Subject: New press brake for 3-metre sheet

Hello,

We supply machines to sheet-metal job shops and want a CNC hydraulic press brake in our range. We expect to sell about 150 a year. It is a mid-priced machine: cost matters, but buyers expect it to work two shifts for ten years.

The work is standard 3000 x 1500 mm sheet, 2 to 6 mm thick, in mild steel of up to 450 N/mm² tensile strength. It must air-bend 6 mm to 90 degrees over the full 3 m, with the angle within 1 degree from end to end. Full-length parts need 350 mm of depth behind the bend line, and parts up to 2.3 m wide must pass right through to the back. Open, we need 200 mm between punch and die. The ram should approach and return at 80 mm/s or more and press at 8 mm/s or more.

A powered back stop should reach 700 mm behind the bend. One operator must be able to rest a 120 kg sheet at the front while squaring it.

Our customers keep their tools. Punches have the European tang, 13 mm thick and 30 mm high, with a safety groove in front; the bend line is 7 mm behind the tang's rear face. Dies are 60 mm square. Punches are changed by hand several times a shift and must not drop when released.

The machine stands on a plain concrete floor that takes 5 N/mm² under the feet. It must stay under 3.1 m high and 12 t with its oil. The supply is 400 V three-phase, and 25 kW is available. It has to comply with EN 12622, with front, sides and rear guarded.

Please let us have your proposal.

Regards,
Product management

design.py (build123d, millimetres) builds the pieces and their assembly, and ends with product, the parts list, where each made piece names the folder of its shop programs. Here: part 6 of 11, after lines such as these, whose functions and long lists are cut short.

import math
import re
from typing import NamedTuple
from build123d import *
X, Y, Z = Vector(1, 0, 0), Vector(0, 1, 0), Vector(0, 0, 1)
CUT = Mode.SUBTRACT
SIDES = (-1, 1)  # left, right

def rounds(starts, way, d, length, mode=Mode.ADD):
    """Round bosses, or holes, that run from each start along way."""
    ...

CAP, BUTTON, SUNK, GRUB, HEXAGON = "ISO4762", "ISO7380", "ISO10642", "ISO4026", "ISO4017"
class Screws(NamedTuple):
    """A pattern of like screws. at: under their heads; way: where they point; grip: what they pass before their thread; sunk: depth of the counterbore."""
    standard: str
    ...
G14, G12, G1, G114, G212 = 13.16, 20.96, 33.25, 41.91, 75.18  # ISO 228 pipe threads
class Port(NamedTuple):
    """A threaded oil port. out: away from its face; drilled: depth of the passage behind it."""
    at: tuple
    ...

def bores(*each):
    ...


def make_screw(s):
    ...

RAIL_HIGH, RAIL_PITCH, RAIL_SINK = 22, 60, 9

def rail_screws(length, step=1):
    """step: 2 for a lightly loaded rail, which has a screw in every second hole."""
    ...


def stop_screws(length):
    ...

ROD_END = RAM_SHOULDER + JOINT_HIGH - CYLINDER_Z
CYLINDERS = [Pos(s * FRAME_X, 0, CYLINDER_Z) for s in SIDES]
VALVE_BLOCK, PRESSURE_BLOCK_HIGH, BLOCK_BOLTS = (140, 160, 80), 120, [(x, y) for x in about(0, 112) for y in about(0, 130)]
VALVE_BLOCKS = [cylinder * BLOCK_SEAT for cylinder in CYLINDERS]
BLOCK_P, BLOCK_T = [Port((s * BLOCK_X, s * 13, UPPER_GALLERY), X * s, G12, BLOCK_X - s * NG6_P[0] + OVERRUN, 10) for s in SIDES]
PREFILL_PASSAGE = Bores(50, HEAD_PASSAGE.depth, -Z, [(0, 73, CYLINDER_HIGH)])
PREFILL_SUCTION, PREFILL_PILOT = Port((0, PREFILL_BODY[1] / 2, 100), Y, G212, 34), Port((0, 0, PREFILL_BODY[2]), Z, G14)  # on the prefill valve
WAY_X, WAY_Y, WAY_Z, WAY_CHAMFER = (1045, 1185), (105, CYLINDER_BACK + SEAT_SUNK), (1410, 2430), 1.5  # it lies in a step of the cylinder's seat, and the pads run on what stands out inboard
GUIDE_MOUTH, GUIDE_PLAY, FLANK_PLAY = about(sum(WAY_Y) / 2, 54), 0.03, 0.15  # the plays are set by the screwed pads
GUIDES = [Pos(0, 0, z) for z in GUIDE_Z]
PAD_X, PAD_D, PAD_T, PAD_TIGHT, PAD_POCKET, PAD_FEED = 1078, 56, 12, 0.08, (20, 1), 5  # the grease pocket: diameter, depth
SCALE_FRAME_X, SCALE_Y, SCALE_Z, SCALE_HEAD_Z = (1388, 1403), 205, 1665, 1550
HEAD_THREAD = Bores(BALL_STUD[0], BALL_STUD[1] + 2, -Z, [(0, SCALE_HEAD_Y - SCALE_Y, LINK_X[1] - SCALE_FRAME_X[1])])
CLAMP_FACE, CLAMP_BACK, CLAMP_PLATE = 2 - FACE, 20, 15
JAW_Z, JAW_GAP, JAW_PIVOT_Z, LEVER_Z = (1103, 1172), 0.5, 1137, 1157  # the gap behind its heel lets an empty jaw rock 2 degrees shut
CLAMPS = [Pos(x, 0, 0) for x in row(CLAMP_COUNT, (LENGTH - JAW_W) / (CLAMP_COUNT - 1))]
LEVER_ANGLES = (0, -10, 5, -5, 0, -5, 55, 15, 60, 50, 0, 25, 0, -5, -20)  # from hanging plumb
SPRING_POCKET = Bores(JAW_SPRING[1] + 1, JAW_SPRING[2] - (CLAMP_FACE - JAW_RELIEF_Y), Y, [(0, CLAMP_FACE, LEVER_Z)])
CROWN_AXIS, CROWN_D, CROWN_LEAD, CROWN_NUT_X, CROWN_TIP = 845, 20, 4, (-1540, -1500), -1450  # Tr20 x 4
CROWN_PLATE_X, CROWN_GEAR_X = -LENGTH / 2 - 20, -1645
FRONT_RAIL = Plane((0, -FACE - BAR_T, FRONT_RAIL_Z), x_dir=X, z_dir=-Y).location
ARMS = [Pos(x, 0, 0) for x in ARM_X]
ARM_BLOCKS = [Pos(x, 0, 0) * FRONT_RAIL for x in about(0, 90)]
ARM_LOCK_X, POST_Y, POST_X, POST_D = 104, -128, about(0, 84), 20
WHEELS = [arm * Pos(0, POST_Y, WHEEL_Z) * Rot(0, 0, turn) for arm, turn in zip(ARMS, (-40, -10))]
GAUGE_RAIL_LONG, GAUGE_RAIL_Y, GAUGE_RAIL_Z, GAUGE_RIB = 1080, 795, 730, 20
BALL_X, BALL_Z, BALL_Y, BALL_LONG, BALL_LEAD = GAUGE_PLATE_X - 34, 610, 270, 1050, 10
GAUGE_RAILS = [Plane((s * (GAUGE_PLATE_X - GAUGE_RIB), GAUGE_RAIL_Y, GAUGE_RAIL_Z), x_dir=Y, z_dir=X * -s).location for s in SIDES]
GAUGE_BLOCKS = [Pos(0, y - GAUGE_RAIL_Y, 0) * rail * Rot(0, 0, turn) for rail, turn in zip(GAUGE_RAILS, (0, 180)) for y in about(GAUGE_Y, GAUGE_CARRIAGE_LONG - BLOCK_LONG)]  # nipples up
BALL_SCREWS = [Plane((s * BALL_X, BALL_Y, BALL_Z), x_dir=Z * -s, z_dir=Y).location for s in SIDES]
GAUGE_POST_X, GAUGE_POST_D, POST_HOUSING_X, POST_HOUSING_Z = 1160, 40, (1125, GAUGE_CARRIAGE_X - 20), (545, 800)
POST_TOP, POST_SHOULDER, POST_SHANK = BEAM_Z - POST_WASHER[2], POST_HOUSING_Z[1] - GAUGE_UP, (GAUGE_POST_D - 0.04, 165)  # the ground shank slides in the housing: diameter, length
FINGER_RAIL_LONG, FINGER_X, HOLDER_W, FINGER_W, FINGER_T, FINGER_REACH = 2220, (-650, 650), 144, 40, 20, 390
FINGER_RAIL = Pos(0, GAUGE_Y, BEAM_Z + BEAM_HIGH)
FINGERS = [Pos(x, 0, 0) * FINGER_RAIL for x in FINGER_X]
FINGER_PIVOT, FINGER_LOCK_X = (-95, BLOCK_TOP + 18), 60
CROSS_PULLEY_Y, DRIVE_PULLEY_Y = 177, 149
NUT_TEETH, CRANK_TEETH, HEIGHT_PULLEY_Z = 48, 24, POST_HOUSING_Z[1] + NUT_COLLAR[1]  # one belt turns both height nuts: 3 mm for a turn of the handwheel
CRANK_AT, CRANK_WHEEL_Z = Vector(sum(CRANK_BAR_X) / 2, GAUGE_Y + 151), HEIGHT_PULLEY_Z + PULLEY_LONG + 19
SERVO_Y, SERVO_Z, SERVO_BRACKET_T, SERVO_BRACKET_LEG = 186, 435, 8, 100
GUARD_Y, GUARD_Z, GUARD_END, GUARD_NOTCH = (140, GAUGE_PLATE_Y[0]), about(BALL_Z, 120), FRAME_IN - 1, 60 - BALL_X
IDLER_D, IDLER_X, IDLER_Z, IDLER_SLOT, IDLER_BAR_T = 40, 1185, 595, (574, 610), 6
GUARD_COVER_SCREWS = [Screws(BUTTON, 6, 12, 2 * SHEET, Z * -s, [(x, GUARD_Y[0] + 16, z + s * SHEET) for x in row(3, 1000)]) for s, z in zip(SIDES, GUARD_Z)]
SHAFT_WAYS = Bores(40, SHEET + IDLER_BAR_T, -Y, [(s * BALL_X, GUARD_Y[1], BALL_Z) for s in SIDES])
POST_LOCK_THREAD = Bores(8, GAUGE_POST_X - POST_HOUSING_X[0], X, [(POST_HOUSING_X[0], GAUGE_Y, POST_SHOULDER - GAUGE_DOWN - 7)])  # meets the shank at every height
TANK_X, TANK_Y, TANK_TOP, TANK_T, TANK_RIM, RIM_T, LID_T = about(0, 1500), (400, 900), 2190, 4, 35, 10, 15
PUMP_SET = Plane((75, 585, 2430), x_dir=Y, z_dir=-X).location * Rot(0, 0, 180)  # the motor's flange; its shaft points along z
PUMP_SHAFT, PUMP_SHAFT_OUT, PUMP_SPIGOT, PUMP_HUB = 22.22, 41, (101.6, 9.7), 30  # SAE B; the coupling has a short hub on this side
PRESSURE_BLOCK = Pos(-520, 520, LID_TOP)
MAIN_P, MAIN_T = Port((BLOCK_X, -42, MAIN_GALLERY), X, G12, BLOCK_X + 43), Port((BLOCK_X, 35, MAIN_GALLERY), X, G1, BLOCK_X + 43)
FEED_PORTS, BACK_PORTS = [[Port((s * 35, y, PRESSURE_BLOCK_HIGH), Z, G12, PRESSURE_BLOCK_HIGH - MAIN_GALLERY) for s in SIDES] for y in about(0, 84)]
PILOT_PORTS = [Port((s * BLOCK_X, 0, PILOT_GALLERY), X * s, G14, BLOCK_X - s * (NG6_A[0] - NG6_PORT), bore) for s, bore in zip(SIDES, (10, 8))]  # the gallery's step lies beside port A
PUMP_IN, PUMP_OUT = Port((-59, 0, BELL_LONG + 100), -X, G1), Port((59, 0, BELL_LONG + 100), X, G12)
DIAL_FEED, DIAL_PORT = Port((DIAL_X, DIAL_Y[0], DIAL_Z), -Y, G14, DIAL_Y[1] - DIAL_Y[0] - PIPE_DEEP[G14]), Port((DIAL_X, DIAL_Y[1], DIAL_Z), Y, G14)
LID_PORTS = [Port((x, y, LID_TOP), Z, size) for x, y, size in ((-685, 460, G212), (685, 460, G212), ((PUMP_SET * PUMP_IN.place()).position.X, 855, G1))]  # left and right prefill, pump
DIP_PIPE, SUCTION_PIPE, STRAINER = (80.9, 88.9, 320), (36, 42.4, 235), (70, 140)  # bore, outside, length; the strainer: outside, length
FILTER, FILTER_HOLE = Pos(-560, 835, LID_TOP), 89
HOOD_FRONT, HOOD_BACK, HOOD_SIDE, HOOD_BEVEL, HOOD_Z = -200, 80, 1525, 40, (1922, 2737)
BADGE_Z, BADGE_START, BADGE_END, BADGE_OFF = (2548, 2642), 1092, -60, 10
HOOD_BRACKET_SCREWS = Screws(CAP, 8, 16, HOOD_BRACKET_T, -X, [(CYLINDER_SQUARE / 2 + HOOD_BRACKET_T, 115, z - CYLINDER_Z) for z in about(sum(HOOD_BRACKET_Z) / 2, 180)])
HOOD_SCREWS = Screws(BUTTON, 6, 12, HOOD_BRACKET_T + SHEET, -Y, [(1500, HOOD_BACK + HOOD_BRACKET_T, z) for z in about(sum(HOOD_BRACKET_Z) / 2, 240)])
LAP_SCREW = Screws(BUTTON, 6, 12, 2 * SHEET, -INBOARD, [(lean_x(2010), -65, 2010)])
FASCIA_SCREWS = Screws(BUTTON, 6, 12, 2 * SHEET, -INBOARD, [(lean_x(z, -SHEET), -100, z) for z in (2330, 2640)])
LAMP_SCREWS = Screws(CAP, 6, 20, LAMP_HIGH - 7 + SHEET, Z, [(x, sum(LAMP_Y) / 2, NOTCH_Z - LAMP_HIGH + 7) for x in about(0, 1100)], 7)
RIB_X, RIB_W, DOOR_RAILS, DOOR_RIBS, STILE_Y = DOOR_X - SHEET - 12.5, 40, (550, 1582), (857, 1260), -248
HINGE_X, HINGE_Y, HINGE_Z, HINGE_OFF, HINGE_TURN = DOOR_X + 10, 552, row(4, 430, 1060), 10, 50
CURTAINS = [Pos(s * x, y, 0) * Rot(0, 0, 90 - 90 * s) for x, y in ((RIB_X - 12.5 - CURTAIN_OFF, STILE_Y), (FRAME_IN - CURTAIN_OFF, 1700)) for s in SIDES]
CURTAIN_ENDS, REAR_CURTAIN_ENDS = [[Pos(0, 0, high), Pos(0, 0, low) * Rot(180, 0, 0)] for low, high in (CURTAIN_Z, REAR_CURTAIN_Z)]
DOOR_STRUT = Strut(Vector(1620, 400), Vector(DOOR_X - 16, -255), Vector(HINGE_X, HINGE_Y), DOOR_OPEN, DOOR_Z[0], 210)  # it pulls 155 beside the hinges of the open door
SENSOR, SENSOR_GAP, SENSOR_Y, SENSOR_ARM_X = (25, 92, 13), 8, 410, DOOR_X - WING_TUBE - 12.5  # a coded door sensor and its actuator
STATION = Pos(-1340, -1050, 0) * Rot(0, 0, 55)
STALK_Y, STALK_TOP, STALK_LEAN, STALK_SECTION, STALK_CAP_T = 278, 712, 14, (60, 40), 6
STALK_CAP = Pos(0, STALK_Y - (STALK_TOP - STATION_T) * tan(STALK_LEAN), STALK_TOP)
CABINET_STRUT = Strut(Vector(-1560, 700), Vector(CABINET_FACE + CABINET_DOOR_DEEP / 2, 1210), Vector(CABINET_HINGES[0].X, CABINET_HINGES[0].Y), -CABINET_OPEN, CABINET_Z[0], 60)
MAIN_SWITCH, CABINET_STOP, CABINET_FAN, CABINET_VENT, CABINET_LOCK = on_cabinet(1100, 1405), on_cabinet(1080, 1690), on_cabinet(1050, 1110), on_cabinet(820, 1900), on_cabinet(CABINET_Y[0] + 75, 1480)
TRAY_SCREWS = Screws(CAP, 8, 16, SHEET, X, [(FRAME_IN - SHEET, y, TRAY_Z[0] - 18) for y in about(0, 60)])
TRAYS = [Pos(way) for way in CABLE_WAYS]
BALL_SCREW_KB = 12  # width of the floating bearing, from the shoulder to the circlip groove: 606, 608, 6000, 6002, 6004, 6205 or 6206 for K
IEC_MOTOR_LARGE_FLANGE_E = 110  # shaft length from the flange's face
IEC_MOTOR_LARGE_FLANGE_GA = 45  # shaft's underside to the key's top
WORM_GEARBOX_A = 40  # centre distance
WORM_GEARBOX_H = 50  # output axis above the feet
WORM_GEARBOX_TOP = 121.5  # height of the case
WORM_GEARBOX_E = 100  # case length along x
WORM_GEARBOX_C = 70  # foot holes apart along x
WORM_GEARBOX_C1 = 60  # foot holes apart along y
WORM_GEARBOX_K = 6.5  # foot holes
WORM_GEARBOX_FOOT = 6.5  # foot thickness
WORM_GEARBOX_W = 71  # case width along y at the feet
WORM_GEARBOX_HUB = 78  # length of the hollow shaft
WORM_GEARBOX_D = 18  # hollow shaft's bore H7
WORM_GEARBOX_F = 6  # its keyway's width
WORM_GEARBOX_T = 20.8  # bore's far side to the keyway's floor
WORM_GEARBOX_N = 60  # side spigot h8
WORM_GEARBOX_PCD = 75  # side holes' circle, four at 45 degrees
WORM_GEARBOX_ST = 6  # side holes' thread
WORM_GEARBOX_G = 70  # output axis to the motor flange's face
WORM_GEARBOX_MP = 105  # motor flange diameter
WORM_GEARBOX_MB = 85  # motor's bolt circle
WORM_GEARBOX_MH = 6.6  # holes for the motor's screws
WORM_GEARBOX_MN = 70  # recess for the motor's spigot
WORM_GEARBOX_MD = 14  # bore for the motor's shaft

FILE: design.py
def make_worm_gearbox_housing():
    low, side, worm = (Align.CENTER, Align.CENTER, Align.MIN), WORM_GEARBOX_HUB / 2 - 5, WORM_GEARBOX_H + WORM_GEARBOX_A
    with BuildPart() as housing:
        Box(WORM_GEARBOX_E, WORM_GEARBOX_C1 - 2.6 * WORM_GEARBOX_K, WORM_GEARBOX_TOP, align=low)
        with Locations((0, 0, 0), (0, 0, WORM_GEARBOX_TOP - WORM_GEARBOX_FOOT)):
            Box(WORM_GEARBOX_E, WORM_GEARBOX_W, WORM_GEARBOX_FOOT, align=low)  # feet, below and above
        with GridLocations(WORM_GEARBOX_C, WORM_GEARBOX_C1, 2, 2):
            Cylinder(WORM_GEARBOX_K / 2, 3 * WORM_GEARBOX_TOP, mode=Mode.SUBTRACT)
        with Locations(Location((0, 0, WORM_GEARBOX_H), (90, 0, 0))):
            Cylinder(min(WORM_GEARBOX_PCD / 2 - 0.7 * WORM_GEARBOX_ST, WORM_GEARBOX_H - WORM_GEARBOX_FOOT - 1), 2 * side)
            with PolarLocations(WORM_GEARBOX_PCD / 2, 4, 45):
                Cylinder(1.3 * WORM_GEARBOX_ST, 2 * side)
            Cylinder(WORM_GEARBOX_N / 2, WORM_GEARBOX_HUB - 4)  # side spigots
        for s in (-1, 1):
            with Locations(Location((0, s * side, WORM_GEARBOX_H), (90, 0, 0))):
                with PolarLocations(WORM_GEARBOX_PCD / 2, 4, 45):
                    Cylinder(WORM_GEARBOX_ST / 2, 3 * WORM_GEARBOX_ST, mode=Mode.SUBTRACT)
        with Locations(Location((-WORM_GEARBOX_G, 0, worm), (0, 90, 0))):
            Cylinder(0.75 * WORM_GEARBOX_MD + 4, WORM_GEARBOX_G - WORM_GEARBOX_E / 2 + 2, align=low)  # neck
            Cylinder(WORM_GEARBOX_MP / 2, 10, align=low)
            Cylinder(WORM_GEARBOX_MN / 2, 5, align=low, mode=Mode.SUBTRACT)
            Cylinder(WORM_GEARBOX_MD * 0.75 + 0.2, WORM_GEARBOX_G + WORM_GEARBOX_E / 2 - 6, align=low, mode=Mode.SUBTRACT)
            with PolarLocations(WORM_GEARBOX_MB / 2, 4, 45):
                Cylinder(WORM_GEARBOX_MH / 2, 30, mode=Mode.SUBTRACT)
        with Locations(Location((0, 0, WORM_GEARBOX_H), (90, 0, 0))):
            Cylinder(0.8 * WORM_GEARBOX_D + 0.2, 2 * WORM_GEARBOX_HUB, mode=Mode.SUBTRACT)
    return housing.part


def make_worm_gearbox_hollow_shaft():
    with BuildPart() as shaft:
        with Locations(Location((0, 0, WORM_GEARBOX_H), (90, 0, 0))):
            Cylinder(0.8 * WORM_GEARBOX_D, WORM_GEARBOX_HUB)
            Cylinder(WORM_GEARBOX_D / 2, WORM_GEARBOX_HUB, mode=Mode.SUBTRACT)
        with Locations((0, 0, WORM_GEARBOX_H)):
            Box(WORM_GEARBOX_F, WORM_GEARBOX_HUB, WORM_GEARBOX_T - WORM_GEARBOX_D / 2, align=(Align.CENTER, Align.CENTER, Align.MIN), mode=Mode.SUBTRACT)
    return shaft.part


IEC_MOTOR_P = 105  # flange diameter
IEC_MOTOR_LA = 11  # flange thickness
IEC_MOTOR_BOLTS = 85  # bolt circle M, four holes at 45 degrees
IEC_MOTOR_HOLE = 6  # thread of the holes in B14, clear hole in B5
IEC_MOTOR_N = 70  # spigot diameter j6
IEC_MOTOR_T = 2.5  # spigot height
IEC_MOTOR_NECK = 105  # diameter behind the flange
IEC_MOTOR_D = 14  # shaft diameter
IEC_MOTOR_AC = 138  # housing diameter over the fins
IEC_MOTOR_LB = 213  # length behind the flange's face
IEC_MOTOR_AD = 112  # axis to the top of the terminal box
IEC_MOTOR_BOX = 94  # terminal box width and length


def make_iec_motor_housing():
    front, back = -0.19 * IEC_MOTOR_AC - IEC_MOTOR_LA, -IEC_MOTOR_LB + 0.4 * IEC_MOTOR_AC  # the finned part
    with BuildPart() as housing:
        with BuildSketch(Plane.XY.offset(front)):
            Circle(IEC_MOTOR_AC * 0.44)
            with PolarLocations(IEC_MOTOR_AC * 0.45, 36):
                Rectangle(IEC_MOTOR_AC * 0.1, IEC_MOTOR_AC * 0.018)
            Circle(IEC_MOTOR_AC / 2, mode=Mode.INTERSECT)
        extrude(amount=back - front)
        with Locations((0, 0, front)):
            Cylinder(IEC_MOTOR_AC * 0.48, IEC_MOTOR_AC * 0.12, align=(Align.CENTER, Align.CENTER, Align.MAX))  # front shield
            Cylinder(IEC_MOTOR_NECK / 2, -front, align=(Align.CENTER, Align.CENTER, Align.MIN))
        with Locations((0, 0, -IEC_MOTOR_LA / 2)):
            Cylinder(IEC_MOTOR_P / 2, IEC_MOTOR_LA)
        with Locations((0, 0, IEC_MOTOR_T / 2)):
            Cylinder(IEC_MOTOR_N / 2, IEC_MOTOR_T)
        with PolarLocations(IEC_MOTOR_BOLTS / 2, 4, 45):
            Cylinder(IEC_MOTOR_HOLE / 2, 2 * IEC_MOTOR_LA, mode=Mode.SUBTRACT)
        with Locations((0, IEC_MOTOR_AD - 1, front - IEC_MOTOR_BOX * 0.62)):
            Box(IEC_MOTOR_BOX, IEC_MOTOR_AD - IEC_MOTOR_AC * 0.4, IEC_MOTOR_BOX, align=(Align.CENTER, Align.MAX, Align.CENTER))  # terminal box
        with Locations((0, IEC_MOTOR_AD - 4, front - IEC_MOTOR_BOX * 0.62)):
            Box(IEC_MOTOR_BOX + 4, 8, IEC_MOTOR_BOX + 4)  # its lid
            with GridLocations(IEC_MOTOR_BOX - 10, 0.1, 2, 1):
                with Locations((0, 4, IEC_MOTOR_BOX / 2 - 5), (0, 4, 5 - IEC_MOTOR_BOX / 2)):
                    Box(6, 2, 6, mode=Mode.SUBTRACT)  # screws, sunk
        with Locations(Location((IEC_MOTOR_BOX / 2, (IEC_MOTOR_AD + IEC_MOTOR_AC / 2) / 2 - 4, front - IEC_MOTOR_BOX * 0.62), (0, 90, 0))):
            Cylinder(IEC_MOTOR_AD * 0.08, 6)  # cable entry, plugged
        Cylinder(IEC_MOTOR_D / 2 + 0.1, 3 * IEC_MOTOR_LB, mode=Mode.SUBTRACT)
    return housing.part


def make_iec_motor_cowl():
    with BuildPart() as cowl:
        with Locations((0, 0, -IEC_MOTOR_LB)):
            Cylinder(IEC_MOTOR_AC / 2, IEC_MOTOR_AC * 0.4, align=(Align.CENTER, Align.CENTER, Align.MIN))
        fillet(cowl.edges().group_by(Axis.Z)[0], IEC_MOTOR_AC * 0.05)
        with Locations((0, 0, 3 - IEC_MOTOR_LB)):
            Cylinder(IEC_MOTOR_AC * 0.47, IEC_MOTOR_AC, align=(Align.CENTER, Align.CENTER, Align.MIN), mode=Mode.SUBTRACT)
        with BuildSketch(Plane.XY.offset(-IEC_MOTOR_LB)):
            for k in (0.36, 0.3, 0.24, 0.18, 0.12):
                Circle(IEC_MOTOR_AC * (k + 0.018))
                Circle(IEC_MOTOR_AC * (k - 0.018), mode=Mode.SUBTRACT)
            with PolarLocations(0, 3):
                Rectangle(IEC_MOTOR_AC, IEC_MOTOR_AC * 0.04, mode=Mode.SUBTRACT)  # spokes
        extrude(amount=4, mode=Mode.SUBTRACT)  # air grille
    return cowl.part


LINEAR_SCALE_ML = 320  # measuring length
LINEAR_SCALE_L = 458  # housing length
LINEAR_SCALE_HIGH = 28.2  # housing height, y
LINEAR_SCALE_DEEP = 18  # housing depth, z
LINEAR_SCALE_HX = 435  # end holes apart
LINEAR_SCALE_HOLE = 4.5  # end holes
LINEAR_SCALE_HL = 56  # head length
LINEAR_SCALE_HH = 16  # head height
LINEAR_SCALE_GAP = 1  # gap between housing and head


def make_linear_scale_housing():
    with BuildPart() as housing:
        Box(LINEAR_SCALE_L, LINEAR_SCALE_HIGH, LINEAR_SCALE_DEEP, align=(Align.CENTER, Align.CENTER, Align.MIN))
        chamfer(housing.edges().filter_by(Axis.X).group_by(Axis.Z)[-1], 2)
        with Locations((0, -LINEAR_SCALE_HIGH / 2, LINEAR_SCALE_DEEP / 2)):
            Box(LINEAR_SCALE_ML + LINEAR_SCALE_HL * 0.5, LINEAR_SCALE_HIGH * 0.5, 3, mode=Mode.SUBTRACT)  # slot between the sealing lips
        with Locations((-LINEAR_SCALE_HX / 2, LINEAR_SCALE_HIGH * 0.1, 0), (LINEAR_SCALE_HX / 2, LINEAR_SCALE_HIGH * 0.1, 0)):
            Cylinder(LINEAR_SCALE_HOLE / 2, 3 * LINEAR_SCALE_DEEP, mode=Mode.SUBTRACT)
    return housing.part


def make_linear_scale_head():
    with BuildPart() as head:
        with Locations((0, -LINEAR_SCALE_HIGH / 2 - LINEAR_SCALE_GAP - LINEAR_SCALE_HH / 2, 0)):
            Box(LINEAR_SCALE_HL, LINEAR_SCALE_HH, LINEAR_SCALE_DEEP, align=(Align.CENTER, Align.CENTER, Align.MIN))
        bores(HEAD_THREAD)
        with Locations((0, -LINEAR_SCALE_HIGH / 2 + LINEAR_SCALE_HIGH * 0.08, LINEAR_SCALE_DEEP / 2)):
            Box(LINEAR_SCALE_HL * 0.4, LINEAR_SCALE_HIGH * 0.16 + 2 * LINEAR_SCALE_GAP + 1, 2.4)  # the blade into the housing
    return head.part


DIRECTIONAL_VALVE_PORTS = [[1.25, -10.4], [-7.55, 0.0], [1.25, 10.4], [9.95, 0.0]]  # ports' middles, x and y
DIRECTIONAL_VALVE_PORT = 7.5  # port diameter, most
DIRECTIONAL_VALVE_BOLTS = [[-20.25, 15.5, 5], [20.25, 16.25, 5], [20.25, -16.25, 5], [-20.25, -15.5, 5]]  # bolts: x, y and metric size
DIRECTIONAL_VALVE_W = 46  # width
DIRECTIONAL_VALVE_LB = 65  # body length
DIRECTIONAL_VALVE_HB = 46  # body height
DIRECTIONAL_VALVE_CAP = 6  # end cap length
DIRECTIONAL_VALVE_PILOT = 0  # height of the pilot valve's body, 0 for none
DIRECTIONAL_VALVE_COIL = 45  # coil diameter
DIRECTIONAL_VALVE_CL = 74  # solenoid length
DIRECTIONAL_VALVE_SIDES = 2  # solenoids
DIRECTIONAL_VALVE_ZS = 23.0  # height of the solenoids' axis
DIRECTIONAL_VALVE_XS = 32.5  # from the middle to where a solenoid begins


def make_directional_valve_body():
    low = (Align.CENTER, Align.CENTER, Align.MIN)
    with BuildPart() as body:
        Box(DIRECTIONAL_VALVE_LB, DIRECTIONAL_VALVE_W, DIRECTIONAL_VALVE_HB, align=low)
        for s in (-1, 1) if DIRECTIONAL_VALVE_PILOT else (-1,) * (DIRECTIONAL_VALVE_SIDES == 1):
            with Locations(Location((s * (DIRECTIONAL_VALVE_LB + DIRECTIONAL_VALVE_CAP) / 2, 0, DIRECTIONAL_VALVE_HB / 2), (0, 90, 0))):
                Cylinder(DIRECTIONAL_VALVE_HB * 0.36, DIRECTIONAL_VALVE_CAP)  # end cap over the spring
        if DIRECTIONAL_VALVE_PILOT:
            with Locations((0, 0, DIRECTIONAL_VALVE_HB)):
                Box(65, 46, DIRECTIONAL_VALVE_PILOT, align=low)
        for x, y, m in DIRECTIONAL_VALVE_BOLTS:
            with Locations((x, y, DIRECTIONAL_VALVE_HB)):
                CounterBoreHole(m / 2 + 0.3, m * 0.9, DIRECTIONAL_VALVE_HB * 0.25)
        with Locations(*[(x, y, 0) for x, y in DIRECTIONAL_VALVE_PORTS]):
            Cylinder(DIRECTIONAL_VALVE_PORT / 2, DIRECTIONAL_VALVE_HB * 0.3, align=low, mode=Mode.SUBTRACT)
            Cylinder(DIRECTIONAL_VALVE_PORT / 2 + 1.2, 1.3, align=low, mode=Mode.SUBTRACT)  # O-ring seats
    return body.part


def make_directional_valve_solenoids():
    with BuildPart() as solenoids:
        for s in (1, -1)[:DIRECTIONAL_VALVE_SIDES]:
            with Locations(Location((s * DIRECTIONAL_VALVE_XS, 0, DIRECTIONAL_VALVE_ZS), (0, s * 90, 0))):
                Cylinder(DIRECTIONAL_VALVE_COIL / 2, DIRECTIONAL_VALVE_CL * 0.72, align=(Align.CENTER, Align.CENTER, Align.MIN))
                Cylinder(DIRECTIONAL_VALVE_COIL * 0.36, DIRECTIONAL_VALVE_CL, align=(Align.CENTER, Align.CENTER, Align.MIN))  # nut and hand override
            with Locations((s * (DIRECTIONAL_VALVE_XS + DIRECTIONAL_VALVE_CL * 0.36), 0, DIRECTIONAL_VALVE_ZS + DIRECTIONAL_VALVE_COIL / 2 - 4)):
                Box(30, 30, 42, align=(Align.CENTER, Align.CENTER, Align.MIN))  # plug
    return solenoids.part


def make_spool_valve():
    with BuildPart() as valve:
        add([make_directional_valve_body(), make_directional_valve_solenoids()])
    return valve.part


RETURN_FILTER_BOWL = 83  # bowl diameter
RETURN_FILTER_BL = 230  # bowl length under the seat
RETURN_FILTER_PCD = 115  # bolts apart, along y
RETURN_FILTER_HOLE = 8.5  # bolt hole
RETURN_FILTER_HEAD = 101  # head diameter
RETURN_FILTER_HH = 70  # height over the seat
RETURN_FILTER_PORT = 33.25  # inlet, female pipe thread
RETURN_FILTER_REACH = 67  # axis to the inlet's face
FILTER_PORT = Port((RETURN_FILTER_REACH, 0, RETURN_FILTER_HH * 0.42), X, G1)


def make_return_filter_filter():
    low = (Align.CENTER, Align.CENTER, Align.MIN)
    with BuildPart() as body:
        with BuildSketch():
            Circle(RETURN_FILTER_HEAD / 2)
            with Locations((0, RETURN_FILTER_PCD / 2), (0, -RETURN_FILTER_PCD / 2)):
                Circle(RETURN_FILTER_HOLE * 1.2)
            make_hull()
        extrude(amount=9)
        Cylinder(RETURN_FILTER_HEAD * 0.46, RETURN_FILTER_HH * 0.8, align=low)
        Cylinder(RETURN_FILTER_HEAD * 0.4, RETURN_FILTER_HH, align=low)  # cap
        with Locations(Location((0, 0, RETURN_FILTER_HH * 0.42), (0, 90, 0))):
            Cylinder(RETURN_FILTER_PORT / 2 + 5, RETURN_FILTER_REACH, align=low)
        with Locations(Location((RETURN_FILTER_REACH - 11, 0, RETURN_FILTER_HH * 0.42), (0, 90, 0))):
            Cylinder(RETURN_FILTER_PORT / 2, 22, mode=Mode.SUBTRACT)
        Cylinder(RETURN_FILTER_BOWL / 2, RETURN_FILTER_BL - 25, align=(Align.CENTER, Align.CENTER, Align.MAX))
        Cylinder(RETURN_FILTER_BOWL * 0.22, RETURN_FILTER_BL, align=(Align.CENTER, Align.CENTER, Align.MAX))  # outlet
        with Locations((0, RETURN_FILTER_PCD / 2, 9), (0, -RETURN_FILTER_PCD / 2, 9)):
            Hole(RETURN_FILTER_HOLE / 2)
    return body.part


OIL_LEVEL_GAUGE_C = 127  # bolts apart
OIL_LEVEL_GAUGE_L = 159  # length
OIL_LEVEL_GAUGE_W = 35  # width
OIL_LEVEL_GAUGE_T = 22  # depth off the wall
OIL_LEVEL_GAUGE_BOLT = 10  # bolt thread
OIL_LEVEL_GAUGE_BL = 21  # bolt length behind the seat


def make_oil_level_gauge_gauge():
    with BuildPart() as gauge:
        Box(OIL_LEVEL_GAUGE_W, OIL_LEVEL_GAUGE_L, OIL_LEVEL_GAUGE_T - 5, align=(Align.CENTER, Align.CENTER, Align.MIN))
        fillet(gauge.edges().filter_by(Axis.Z), 8)
        with Locations((0, 0, OIL_LEVEL_GAUGE_T - 5)):
            Box(OIL_LEVEL_GAUGE_W * 0.5, OIL_LEVEL_GAUGE_C - 26, 4, mode=Mode.SUBTRACT)  # window
        with Locations((0, OIL_LEVEL_GAUGE_C / 2, 0), (0, -OIL_LEVEL_GAUGE_C / 2, 0)):
            Cylinder(OIL_LEVEL_GAUGE_BOLT / 2, OIL_LEVEL_GAUGE_BL, align=(Align.CENTER, Align.CENTER, Align.MAX))
        with BuildSketch(Plane.XY.offset(OIL_LEVEL_GAUGE_T - 5)):
            with Locations((0, OIL_LEVEL_GAUGE_C / 2), (0, -OIL_LEVEL_GAUGE_C / 2)):
                RegularPolygon(OIL_LEVEL_GAUGE_BOLT * 0.75, 6, major_radius=False)
        extrude(amount=5)
    return gauge.part


CABINET_FAN_FILTER_W = 204  # grille, width and height
CABINET_FAN_FILTER_CUT = 177  # square cut-out
CABINET_FAN_FILTER_FRONT = 24  # height over the wall
CABINET_FAN_FILTER_BACK = 105  # depth behind the wall's outer face
CABINET_FAN_FILTER_FAN = 115  # fan diameter; 0: outlet filter


def make_cabinet_fan_filter_grille():
    with BuildPart() as grille:
        Box(CABINET_FAN_FILTER_W, CABINET_FAN_FILTER_W, CABINET_FAN_FILTER_FRONT, align=(Align.CENTER, Align.CENTER, Align.MIN))
        chamfer(grille.edges().group_by(Axis.Z)[-1], CABINET_FAN_FILTER_FRONT * 0.4)
        Box(CABINET_FAN_FILTER_CUT - 1, CABINET_FAN_FILTER_CUT - 1, 18, align=(Align.CENTER, Align.CENTER, Align.MAX))
        if CABINET_FAN_FILTER_FAN:
            Box(CABINET_FAN_FILTER_FAN + 8, CABINET_FAN_FILTER_FAN + 8, CABINET_FAN_FILTER_BACK, align=(Align.CENTER, Align.CENTER, Align.MAX))
            with Locations((0, 0, -CABINET_FAN_FILTER_BACK)):
                Cylinder(CABINET_FAN_FILTER_FAN / 2, CABINET_FAN_FILTER_BACK - 14, align=(Align.CENTER, Align.CENTER, Align.MIN), mode=Mode.SUBTRACT)
                Cylinder(CABINET_FAN_FILTER_FAN / 5, CABINET_FAN_FILTER_BACK - 14, align=(Align.CENTER, Align.CENTER, Align.MIN))  # motor
        with Locations((0, 0, CABINET_FAN_FILTER_FRONT)):
            with GridLocations(1, 12, 1, int(CABINET_FAN_FILTER_CUT * 0.85 // 12)):
                Box(CABINET_FAN_FILTER_CUT * 0.85, 6, CABINET_FAN_FILTER_FRONT, mode=Mode.SUBTRACT)  # louvres
    return grille.part


SERVO_DRIVE_W = 70  # width
SERVO_DRIVE_H = 168  # height
SERVO_DRIVE_D = 180  # depth
SERVO_DRIVE_HX = 58  # holes apart across; 0: one column in the middle
SERVO_DRIVE_HY = 156.0  # holes apart upright
SERVO_DRIVE_HOLE = 5  # screw hole
SERVO_DRIVE_SINK = 54  # depth of the heat sink


def make_servo_drive_sink():
    with BuildPart() as sink:
        Box(SERVO_DRIVE_W, SERVO_DRIVE_H, 3, align=(Align.CENTER, Align.CENTER, Align.MIN))  # back plate
        Box(SERVO_DRIVE_W, SERVO_DRIVE_H - 5 * SERVO_DRIVE_HOLE, SERVO_DRIVE_SINK, align=(Align.CENTER, Align.CENTER, Align.MIN))
        with Locations((0, 0, 5)):
            with GridLocations(SERVO_DRIVE_W / 8, 1, 7, 1):
                Box(SERVO_DRIVE_W / 14, SERVO_DRIVE_H, SERVO_DRIVE_SINK - 9, align=(Align.CENTER, Align.CENTER, Align.MIN), mode=Mode.SUBTRACT)  # air ways between the fins
        with GridLocations(max(SERVO_DRIVE_HX, 1), SERVO_DRIVE_HY, 2 if SERVO_DRIVE_HX else 1, 2):
            Cylinder(SERVO_DRIVE_HOLE / 2, 20, mode=Mode.SUBTRACT)
    return sink.part


def make_servo_drive_housing():
    high = SERVO_DRIVE_H - 5 * SERVO_DRIVE_HOLE
    with BuildPart() as housing:
        with Locations((0, 0, SERVO_DRIVE_SINK)):
            Box(SERVO_DRIVE_W, high, SERVO_DRIVE_D - SERVO_DRIVE_SINK - 2, align=(Align.CENTER, Align.CENTER, Align.MIN))
        fillet(housing.edges().filter_by(Axis.Y).group_by(Axis.Z)[-1], 4)
        with Locations((0, high / 2, (SERVO_DRIVE_SINK + SERVO_DRIVE_D) / 2), (0, -high / 2, (SERVO_DRIVE_SINK + SERVO_DRIVE_D) / 2)):
            with GridLocations(SERVO_DRIVE_W / 8, 1, 6, 1):
                Box(SERVO_DRIVE_W / 20, 4, (SERVO_DRIVE_D - SERVO_DRIVE_SINK) * 0.5, mode=Mode.SUBTRACT)  # vents
        with Locations((0, high * 0.4, SERVO_DRIVE_D - 2)):
            Box(SERVO_DRIVE_W * 0.8, high * 0.12, 2, align=(Align.CENTER, Align.CENTER, Align.MIN))  # display and keys
        with Locations(*[(SERVO_DRIVE_W * 0.2, high * y, SERVO_DRIVE_D - 2) for y in (0.2, 0.05, -0.12, -0.32)]):
            Box(12, high * 0.11, 8, mode=Mode.SUBTRACT)  # sockets for bus, signals and encoder
        with Locations((-SERVO_DRIVE_W * 0.2, -high * 0.08, SERVO_DRIVE_D - 2)):
            Box(min(SERVO_DRIVE_W * 0.3, 30), high * 0.62, 10, mode=Mode.SUBTRACT)  # power and motor terminals
    return housing.part


JAW_COUPLING_D = 95  # outside diameter
JAW_COUPLING_L = 106  # overall length
JAW_COUPLING_HUB = 50  # length of the motor hub's bore
JAW_COUPLING_GAP = 26  # between the shafts' ends
JAW_COUPLING_S = 3  # jaw's end to the other hub
JAW_COUPLING_EYE = 46  # bore of the spider
JAW_COUPLING_N = 4  # jaws on each hub
JAW_COUPLING_BORE = 42  # bore as drawn, H7; bored to order
JAW_COUPLING_KW = 12  # keyway width
JAW_COUPLING_KT = 3.3  # keyway depth
HUB_SCREWS = Screws(GRUB, 8, 16, 0, -Y, [(0, IEC_MOTOR_LARGE_FLANGE_GA - JAW_COUPLING_BORE / 2 + 16, 20), (0, PUMP_SHAFT / 2 + 2.8 + 16, JAW_COUPLING_L - PUMP_HUB / 2)])  # on the keys


def jaw_coupling_helper(count, start, inner, z0, z1, play):  # sectors round the axis
    half = math.radians(45 / JAW_COUPLING_N - play)
    with BuildPart() as ring:
        with BuildSketch(Plane.XY.offset(z0)):
            with PolarLocations(0, count, start):
                Polygon((0, 0), (JAW_COUPLING_D, -JAW_COUPLING_D * math.tan(half)), (JAW_COUPLING_D, JAW_COUPLING_D * math.tan(half)), align=None)
            Circle(JAW_COUPLING_D / 2, mode=Mode.INTERSECT)
            Circle(inner, mode=Mode.SUBTRACT)
        extrude(amount=z1 - z0)
    return ring.part


def make_jaw_coupling_hub():
    with BuildPart() as hub:
        Cylinder(JAW_COUPLING_D / 2, JAW_COUPLING_HUB, align=(Align.CENTER, Align.CENTER, Align.MIN))
        add(jaw_coupling_helper(JAW_COUPLING_N, 0, JAW_COUPLING_EYE / 2 + 0.1 * JAW_COUPLING_D, JAW_COUPLING_HUB, JAW_COUPLING_HUB + JAW_COUPLING_GAP - JAW_COUPLING_S, 0.3))
        Cylinder(JAW_COUPLING_BORE / 2, 2 * JAW_COUPLING_HUB, mode=Mode.SUBTRACT)
        with Locations((0, JAW_COUPLING_BORE / 2 + JAW_COUPLING_KT, 0)):
            Box(JAW_COUPLING_KW, JAW_COUPLING_BORE / 2, JAW_COUPLING_HUB, align=(Align.CENTER, Align.MAX, Align.MIN), mode=Mode.SUBTRACT)
        rounds([(0, 0, HUB_SCREWS.at[0][2])], Y, HUB_SCREWS.d, JAW_COUPLING_D, CUT)
    return hub.part


def make_jaw_coupling_spider():
    with BuildPart() as spider:
        add(jaw_coupling_helper(2 * JAW_COUPLING_N, 90 / JAW_COUPLING_N, JAW_COUPLING_EYE / 2, JAW_COUPLING_HUB + JAW_COUPLING_S, JAW_COUPLING_HUB + JAW_COUPLING_GAP - JAW_COUPLING_S, 0))
        with Locations((0, 0, JAW_COUPLING_HUB + JAW_COUPLING_GAP / 2)):
            Cylinder(JAW_COUPLING_EYE / 2 + 0.1 * JAW_COUPLING_D - 0.3, JAW_COUPLING_GAP - 2 * JAW_COUPLING_S)
            Cylinder(JAW_COUPLING_EYE / 2, JAW_COUPLING_GAP, mode=Mode.SUBTRACT)
    return spider.part


def make_jaw_coupling_other_hub():
    with BuildPart() as hub:
        with Locations((0, 0, JAW_COUPLING_L)):
            Cylinder(JAW_COUPLING_D / 2, PUMP_HUB, align=(Align.CENTER, Align.CENTER, Align.MAX))
        add(jaw_coupling_helper(JAW_COUPLING_N, 180 / JAW_COUPLING_N, JAW_COUPLING_EYE / 2 + 0.1 * JAW_COUPLING_D, JAW_COUPLING_HUB + JAW_COUPLING_S, JAW_COUPLING_HUB + JAW_COUPLING_GAP, 0.3))
        with Locations((0, 0, JAW_COUPLING_L)):
            Cylinder(PUMP_SHAFT / 2, 2 * JAW_COUPLING_HUB, mode=Mode.SUBTRACT)
        with Locations((0, PUMP_SHAFT / 2 + JAW_COUPLING_KT, JAW_COUPLING_L)):
            Box(6.35, PUMP_SHAFT / 2, PUMP_HUB, align=(Align.CENTER, Align.MAX, Align.MAX), mode=Mode.SUBTRACT)
        rounds([(0, 0, HUB_SCREWS.at[1][2])], Y, HUB_SCREWS.d, JAW_COUPLING_D, CUT)
    return hub.part


OUTLET_W = 204  # grille, width and height
OUTLET_CUT = 177  # square cut-out
OUTLET_FRONT = 24  # height over the wall
OUTLET_BACK = 18  # depth behind the wall's outer face
OUTLET_FAN = 0  # fan diameter; 0: outlet filter


def make_outlet_grille():
    with BuildPart() as grille:
        Box(OUTLET_W, OUTLET_W, OUTLET_FRONT, align=(Align.CENTER, Align.CENTER, Align.MIN))
        chamfer(grille.edges().group_by(Axis.Z)[-1], OUTLET_FRONT * 0.4)
        Box(OUTLET_CUT - 1, OUTLET_CUT - 1, 18, align=(Align.CENTER, Align.CENTER, Align.MAX))
        if OUTLET_FAN:
            Box(OUTLET_FAN + 8, OUTLET_FAN + 8, OUTLET_BACK, align=(Align.CENTER, Align.CENTER, Align.MAX))
            with Locations((0, 0, -OUTLET_BACK)):
                Cylinder(OUTLET_FAN / 2, OUTLET_BACK - 14, align=(Align.CENTER, Align.CENTER, Align.MIN), mode=Mode.SUBTRACT)
                Cylinder(OUTLET_FAN / 5, OUTLET_BACK - 14, align=(Align.CENTER, Align.CENTER, Align.MIN))  # motor
        with Locations((0, 0, OUTLET_FRONT)):
            with GridLocations(1, 12, 1, int(OUTLET_CUT * 0.85 // 12)):
                Box(OUTLET_CUT * 0.85, 6, OUTLET_FRONT, mode=Mode.SUBTRACT)  # louvres
    return grille.part


EMERGENCY_STOP_STATION_A = 68  # box, square
EMERGENCY_STOP_STATION_H = 53  # box height, without the button
EMERGENCY_STOP_STATION_BASE_H = 27  # height of the grey base
EMERGENCY_STOP_STATION_WALL = 2.5  # wall thickness
EMERGENCY_STOP_STATION_FIX_X = 40  # fixing holes apart, across
EMERGENCY_STOP_STATION_FIX_Y = 54  # fixing holes apart, top to bottom
EMERGENCY_STOP_STATION_FIX = 4.5  # fixing hole
EMERGENCY_STOP_STATION_ENTRY = 20.4  # cable entry hole, top and bottom
EMERGENCY_STOP_STATION_COLLAR = 29.5  # collar diameter
EMERGENCY_STOP_STATION_COLLAR_H = 11  # collar height
EMERGENCY_STOP_STATION_HEAD = 40  # mushroom head diameter
EMERGENCY_STOP_STATION_HEAD_H = 19  # head height
EMERGENCY_STOP_STATION_RISE = 39  # head's top above the lid
EMERGENCY_STOP_STATION_TRAVEL = 5  # travel to the latch
EMERGENCY_STOP_STATION_GUARD = 0  # guard ring height, 0 for none


def make_emergency_stop_station_base():
    with BuildPart() as base:
        with BuildSketch():
            RectangleRounded(EMERGENCY_STOP_STATION_A, EMERGENCY_STOP_STATION_A, 5)
        extrude(amount=EMERGENCY_STOP_STATION_BASE_H)
        with BuildSketch(Plane.XY.offset(EMERGENCY_STOP_STATION_WALL)):
            RectangleRounded(EMERGENCY_STOP_STATION_A - 2 * EMERGENCY_STOP_STATION_WALL, EMERGENCY_STOP_STATION_A - 2 * EMERGENCY_STOP_STATION_WALL, 5 - EMERGENCY_STOP_STATION_WALL / 2)
        extrude(amount=EMERGENCY_STOP_STATION_BASE_H, mode=Mode.SUBTRACT)
        with GridLocations(EMERGENCY_STOP_STATION_FIX_X, EMERGENCY_STOP_STATION_FIX_Y, 2, 2):
            Cylinder(EMERGENCY_STOP_STATION_FIX / 2, 4 * EMERGENCY_STOP_STATION_WALL, mode=Mode.SUBTRACT)
        with Locations(Location((0, 0, EMERGENCY_STOP_STATION_BASE_H / 2), (90, 0, 0))):
            Cylinder(EMERGENCY_STOP_STATION_ENTRY / 2, 2 * EMERGENCY_STOP_STATION_A, mode=Mode.SUBTRACT)
    return base.part


def make_emergency_stop_station_lid():
    with BuildPart() as lid:
        with BuildSketch(Plane.XY.offset(EMERGENCY_STOP_STATION_BASE_H)):
            RectangleRounded(EMERGENCY_STOP_STATION_A, EMERGENCY_STOP_STATION_A, 5)
        extrude(amount=EMERGENCY_STOP_STATION_H - EMERGENCY_STOP_STATION_BASE_H)
        fillet(lid.edges().group_by(Axis.Z)[-1], 2)
        with BuildSketch(Plane.XY.offset(EMERGENCY_STOP_STATION_BASE_H)):
            RectangleRounded(EMERGENCY_STOP_STATION_A - 2 * EMERGENCY_STOP_STATION_WALL, EMERGENCY_STOP_STATION_A - 2 * EMERGENCY_STOP_STATION_WALL, 5 - EMERGENCY_STOP_STATION_WALL / 2)
        extrude(amount=EMERGENCY_STOP_STATION_H - EMERGENCY_STOP_STATION_BASE_H - EMERGENCY_STOP_STATION_WALL, mode=Mode.SUBTRACT)
        if EMERGENCY_STOP_STATION_GUARD:  # ring with two gaps for the fingers that turn the head
            with Locations((0, 0, EMERGENCY_STOP_STATION_H - 0.5)):
                Cylinder(EMERGENCY_STOP_STATION_HEAD / 2 + 12, EMERGENCY_STOP_STATION_GUARD + 0.5, align=(Align.CENTER, Align.CENTER, Align.MIN))
            with Locations((0, 0, EMERGENCY_STOP_STATION_H)):
                Cylinder(EMERGENCY_STOP_STATION_HEAD / 2 + 9, EMERGENCY_STOP_STATION_GUARD, align=(Align.CENTER, Align.CENTER, Align.MIN), mode=Mode.SUBTRACT)
            with Locations((0, 0, EMERGENCY_STOP_STATION_H + 0.65 * EMERGENCY_STOP_STATION_GUARD)):
                Box(2 * EMERGENCY_STOP_STATION_A, 0.8 * EMERGENCY_STOP_STATION_HEAD, EMERGENCY_STOP_STATION_GUARD, mode=Mode.SUBTRACT)
        with Locations((0, 0, EMERGENCY_STOP_STATION_H)):
            Cylinder(11.1, 4 * EMERGENCY_STOP_STATION_WALL, mode=Mode.SUBTRACT)
            with GridLocations(EMERGENCY_STOP_STATION_A - 13, EMERGENCY_STOP_STATION_A - 13, 2, 2):  # sunk lid screws
                Cylinder(3, 3, mode=Mode.SUBTRACT)
    return lid.part

def make_emergency_stop_station_collar():
    with BuildPart() as collar:
        with Locations((0, 0, EMERGENCY_STOP_STATION_H)):
            Cylinder(EMERGENCY_STOP_STATION_COLLAR / 2, EMERGENCY_STOP_STATION_COLLAR_H, align=(Align.CENTER, Align.CENTER, Align.MIN))
        fillet(collar.edges().group_by(Axis.Z)[-1], 1.2)
        with Locations((0, 0, EMERGENCY_STOP_STATION_H - 10)):
            Cylinder(11, 10, align=(Align.CENTER, Align.CENTER, Align.MIN))
        with Locations((0, 0, EMERGENCY_STOP_STATION_H - 9)):  # fixing ring under the lid
            Cylinder(14.5, 9 - EMERGENCY_STOP_STATION_WALL, align=(Align.CENTER, Align.CENTER, Align.MIN))
        with Locations((0, 0, EMERGENCY_STOP_STATION_H + EMERGENCY_STOP_STATION_COLLAR_H)):
            Cylinder(9.15, 2 * EMERGENCY_STOP_STATION_TRAVEL + 2, mode=Mode.SUBTRACT)
    return collar.part


def make_emergency_stop_station_head():
    top = EMERGENCY_STOP_STATION_H + EMERGENCY_STOP_STATION_RISE
    with BuildPart() as head:
        with Locations((0, 0, top - EMERGENCY_STOP_STATION_HEAD_H / 2)):
            Cylinder(EMERGENCY_STOP_STATION_HEAD / 2, EMERGENCY_STOP_STATION_HEAD_H)
        fillet(head.edges().group_by(Axis.Z)[-1], 0.5 * EMERGENCY_STOP_STATION_HEAD_H)
        fillet(head.edges().group_by(Axis.Z)[0], 1.5)
        with Locations((0, 0, EMERGENCY_STOP_STATION_H + EMERGENCY_STOP_STATION_COLLAR_H - 0.8)):
            Cylinder(9, EMERGENCY_STOP_STATION_RISE - EMERGENCY_STOP_STATION_COLLAR_H - 2, align=(Align.CENTER, Align.CENTER, Align.MIN))
        with BuildSketch(Plane.XY.offset(top)):  # arrows that show the way to turn
            for a in (0, 120, 240):
                SlotArc(CenterArc((0, 0), 0.19 * EMERGENCY_STOP_STATION_HEAD, a, 60), 0.035 * EMERGENCY_STOP_STATION_HEAD)
                with Locations(Location((0.19 * EMERGENCY_STOP_STATION_HEAD * math.cos(math.radians(a)), 0.19 * EMERGENCY_STOP_STATION_HEAD * math.sin(math.radians(a)), 0), (0, 0, a + 30))):
                    RegularPolygon(0.07 * EMERGENCY_STOP_STATION_HEAD, 3)
        extrude(amount=-0.7, mode=Mode.SUBTRACT)
    return head.part


EXTERNAL_CIRCLIP_T = 1.2  # ring thickness
EXTERNAL_CIRCLIP_LUG = 4  # height of the lugs, across the ring
EXTERNAL_CIRCLIP_B = 2.6  # ring's width opposite the gap
EXTERNAL_CIRCLIP_HOLE = 2  # plier holes
EXTERNAL_CIRCLIP_WIDE = 4  # width of a lug, along the ring
EXTERNAL_CIRCLIP_GROOVE = 19  # groove diameter
EXTERNAL_CIRCLIP_GAP = 3.6  # gap between the lugs, fitted


def make_external_circlip_ring():
    inner = EXTERNAL_CIRCLIP_GROOVE / 2  # it sits on the groove's floor
    across = EXTERNAL_CIRCLIP_GAP / 2 + EXTERNAL_CIRCLIP_WIDE / 2  # from the middle to a plier hole
    with BuildPart() as ring:
        with BuildSketch() as flat:
            with Locations((0, 0.2 * EXTERNAL_CIRCLIP_B)):
                Circle(inner + 0.8 * EXTERNAL_CIRCLIP_B)  # off centre: the ring thins towards its lugs
            with Locations((-across, -0.6 * inner), (across, -0.6 * inner)):
                Rectangle(EXTERNAL_CIRCLIP_WIDE, inner + EXTERNAL_CIRCLIP_LUG, align=(Align.CENTER, Align.MAX))
            Circle(inner + EXTERNAL_CIRCLIP_LUG, mode=Mode.INTERSECT)
            Circle(inner, mode=Mode.SUBTRACT)
            Rectangle(EXTERNAL_CIRCLIP_GAP, inner + 2 * EXTERNAL_CIRCLIP_LUG, align=(Align.CENTER, Align.MAX), mode=Mode.SUBTRACT)
            fillet(flat.vertices(), 0.15 * EXTERNAL_CIRCLIP_B)
            down = math.sqrt((inner + EXTERNAL_CIRCLIP_LUG - EXTERNAL_CIRCLIP_HOLE) ** 2 - across**2)
            with Locations((-across, -down), (across, -down)):
                Circle(EXTERNAL_CIRCLIP_HOLE / 2, mode=Mode.SUBTRACT)  # for the pliers
        extrude(amount=EXTERNAL_CIRCLIP_T)
    return ring.part


# ---------------------------------------------------------------- assembly

HERE = [Pos()]
PLACES, STANDARD = {}, {}


def copies(name, part, places=HERE):
    PLACES[name] = list(places)
    return [place * part for place in PLACES[name]]


def screws(name, patterns, places=HERE):
    """The screws of a pattern, or of several, in each of places."""
    patterns = [patterns] if isinstance(patterns, Screws) else patterns
    first = patterns[0]
    STANDARD[name] = f"{first.standard} M{first.d}x{first.length}"
    return copies(name, make_screw(first), [place * Plane(Vector(p), z_dir=-s.way).location for place in places for s in patterns for p in s.at])


def left_right(pattern):
    return [pattern.side(s) for s in SIDES]


def at_threads(patterns, back=0):
    """Places where the screws of these patterns leave what they clamp, z along the screws."""
    return [Plane(p, z_dir=s.way).location for s in patterns for p in s.past(s.grip - back)]


def pair(x, y=0, z=0):
    return [Pos(s * x, y, z) for s in SIDES]


def shifted(span):
    """Left and right places of a flat piece that is drawn between two x on the right."""
    return [Pos(-sum(span), 0, 0), Pos()]


def turned_over(span):
    """Left and right places of a right-hand piece that is alike above and below the middle of this span of z."""
    return [Pos(0, 0, sum(span)) * Rot(0, 180, 0), Pos()]


def turned_round(y):
    """Left and right places of a right-hand piece that is alike before and behind this y."""
    return [Pos(0, 2 * y, 0) * Rot(0, 0, 180), Pos()]


def facing(places):
    """A left and a right place, the left one turned round."""
    return [place * Rot(0, 0, turn) for place, turn in zip(places, (180, 0))]


def within(places, *inner):
    return [place * each for place in places for each in inner]


def rail_stops(length):
    return [Pos(x, y, RAIL_HIGH) for x, y, _ in stop_screws(length).at]


def hinge_places(points, edge):
    return [Pos(p) * Rot(0, 0, edge) for p in points]


if __name__ == "__main__":
    crown_screw = Plane((CROWN_PLATE_X, 0, CROWN_AXIS), x_dir=Y, z_dir=X).location
    crown_gear = Plane((CROWN_GEAR_X, WORM_GEARBOX_H, CROWN_AXIS), x_dir=Z, z_dir=-Y).location
    crown_motor = Plane((CROWN_GEAR_X, -WORM_GEARBOX_A, CROWN_AXIS - WORM_GEARBOX_G), x_dir=Y, z_dir=Z).location
    scales = [Plane((s * SCALE_FRAME_X[1], SCALE_Y, SCALE_Z), x_dir=Z * -s, z_dir=X * s).location for s in SIDES]
    stacks = within(VALVE_BLOCKS, Pos(0, 0, VALVE_BLOCK[2])) + [PRESSURE_BLOCK * Pos(0, 0, PRESSURE_BLOCK_HIGH)]
    prefills = within(CYLINDERS, Pos(PREFILL_PASSAGE.at[0]))
    rod_ends = within(CYLINDERS, Pos(0, 0, ROD_END) * Rot(180, 0, 0))
    studs = {"Pilot stud": within([PRESSURE_BLOCK], *[port.place() for port in PILOT_PORTS]) + within(prefills, PREFILL_PILOT.place()) + [DIAL_FEED.place()],
             "Pressure stud": within([PRESSURE_BLOCK], *[port.place() for port in (*FEED_PORTS, *BACK_PORTS)]),
             "Prefill stud": within(prefills, PREFILL_SUCTION.place()) + [port.place() for port in LID_PORTS[:2]],
             "Suction stud": [LID_PORTS[2].place(), PUMP_SET * PUMP_IN.place(), PRESSURE_BLOCK * MAIN_T.place(), FILTER * FILTER_PORT.place()]}
    elbows = within(VALVE_BLOCKS, *[Plane(port.at, x_dir=Y, z_dir=port.out).location for port in (BLOCK_P, BLOCK_T)])
    guides = within(GUIDES, *turned_over((0, 0)))
    keepers = within(guides, Plane((PAD_X, WAY_Y[1] + GUIDE_PLAY, 0), z_dir=-Y).location)
    crank = Pos(CRANK_AT + Z * HEIGHT_PULLEY_Z)
    wheels = WHEELS + [Pos(CRANK_AT + Z * CRANK_WHEEL_Z) * Rot(0, 180, 0)]
    curtain_ends = within(CURTAINS[:2], *CURTAIN_ENDS) + within(CURTAINS[2:], *REAR_CURTAIN_ENDS)
    levers = [clamp * Plane((0, CLAMP_FACE + SPRING_POCKET.depth, LEVER_Z), x_dir=-Z, z_dir=-Y).location * Rot(0, 0, angle) for clamp, angle in zip(CLAMPS, LEVER_ANGLES)]
    gauge_rail_screws = [rail_screws(GAUGE_RAIL_LONG, 2).on(rail) for rail in GAUGE_RAILS] + [rail_screws(FINGER_RAIL_LONG, 2).on(FINGER_RAIL)]
    hood_bracket_screws, tray_screws = left_right(HOOD_BRACKET_SCREWS.on(CYLINDERS[1])), [end.on(tray) for tray in TRAYS for end in left_right(TRAY_SCREWS)]
    rail_blocks = within(ARMS, *ARM_BLOCKS) + GAUGE_BLOCKS + FINGERS
    lock_levers = (within(ARMS, Pos(ARM_LOCK_X, 0, 0) * FRONT_RAIL * Pos(0, 0, RAIL_HIGH) * Rot(0, 0, -115))
                   + [Plane((s * (GAUGE_POST_X - POST_SHANK[0] / 2), *POST_LOCK_THREAD.at[0][1:]), x_dir=-Z, z_dir=X * -s).location for s in SIDES]
                   + within(FINGERS, Pos(FINGER_LOCK_X, 0, RAIL_HIGH) * Rot(0, 0, 90)))
    servo = Plane((-BALL_X, SERVO_Y, SERVO_Z), x_dir=-Z, z_dir=-Y).location
    screw_pulleys = [Plane((s * BALL_X, y, BALL_Z), x_dir=Z * -s, z_dir=Y).location for s, y in ((-1, CROSS_PULLEY_Y), (-1, DRIVE_PULLEY_Y), (1, CROSS_PULLEY_Y))]
    servo_pulley = Plane((-BALL_X, DRIVE_PULLEY_Y, SERVO_Z), x_dir=Z, z_dir=Y).location
    free_ends = within(BALL_SCREWS, Pos(0, 0, BALL_LONG + BALL_SCREW_KB / 2))
    coupling = PUMP_SET * Pos(0, 0, IEC_MOTOR_LARGE_FLANGE_E - JAW_COUPLING_HUB)
    suction_foot = Pos(LID_PORTS[2].at) * Pos(0, 0, -LID_T - SUCTION_PIPE[2])
    door_hinges = [[Vector(s * HINGE_X, HINGE_Y, z) for z in HINGE_Z] for s in SIDES]
    struts, strut_screws = [DOOR_STRUT.place(s) for s in SIDES], left_right(DOOR_STRUT.screws()) + [CABINET_STRUT.screws()]
    stop_boxes = [STATION * STALK_CAP * Pos(0, 0, STALK_CAP_T), CABINET_STOP]
    badge_pads = [Pos(x, HOOD_FRONT, sum(BADGE_Z) / 2) for x in (1170, 1420)]
    clinched = left_right(HOOD_SCREWS) + left_right(FASCIA_SCREWS) + left_right(LAP_SCREW) + GUARD_COVER_SCREWS + [LAMP_SCREWS]
    idler = Plane((IDLER_X, GUARD_Y[1] - SHAFT_WAYS.depth, IDLER_Z), z_dir=-Y).location
    sensors, actuators = pair(SENSOR_ARM_X, 0, DOOR_RAILS[0]), pair(RIB_X, 0, DOOR_RAILS[0])
    half_round = Pos(0, 2 * SENSOR_Y, 0) * Rot(0, 0, 180)
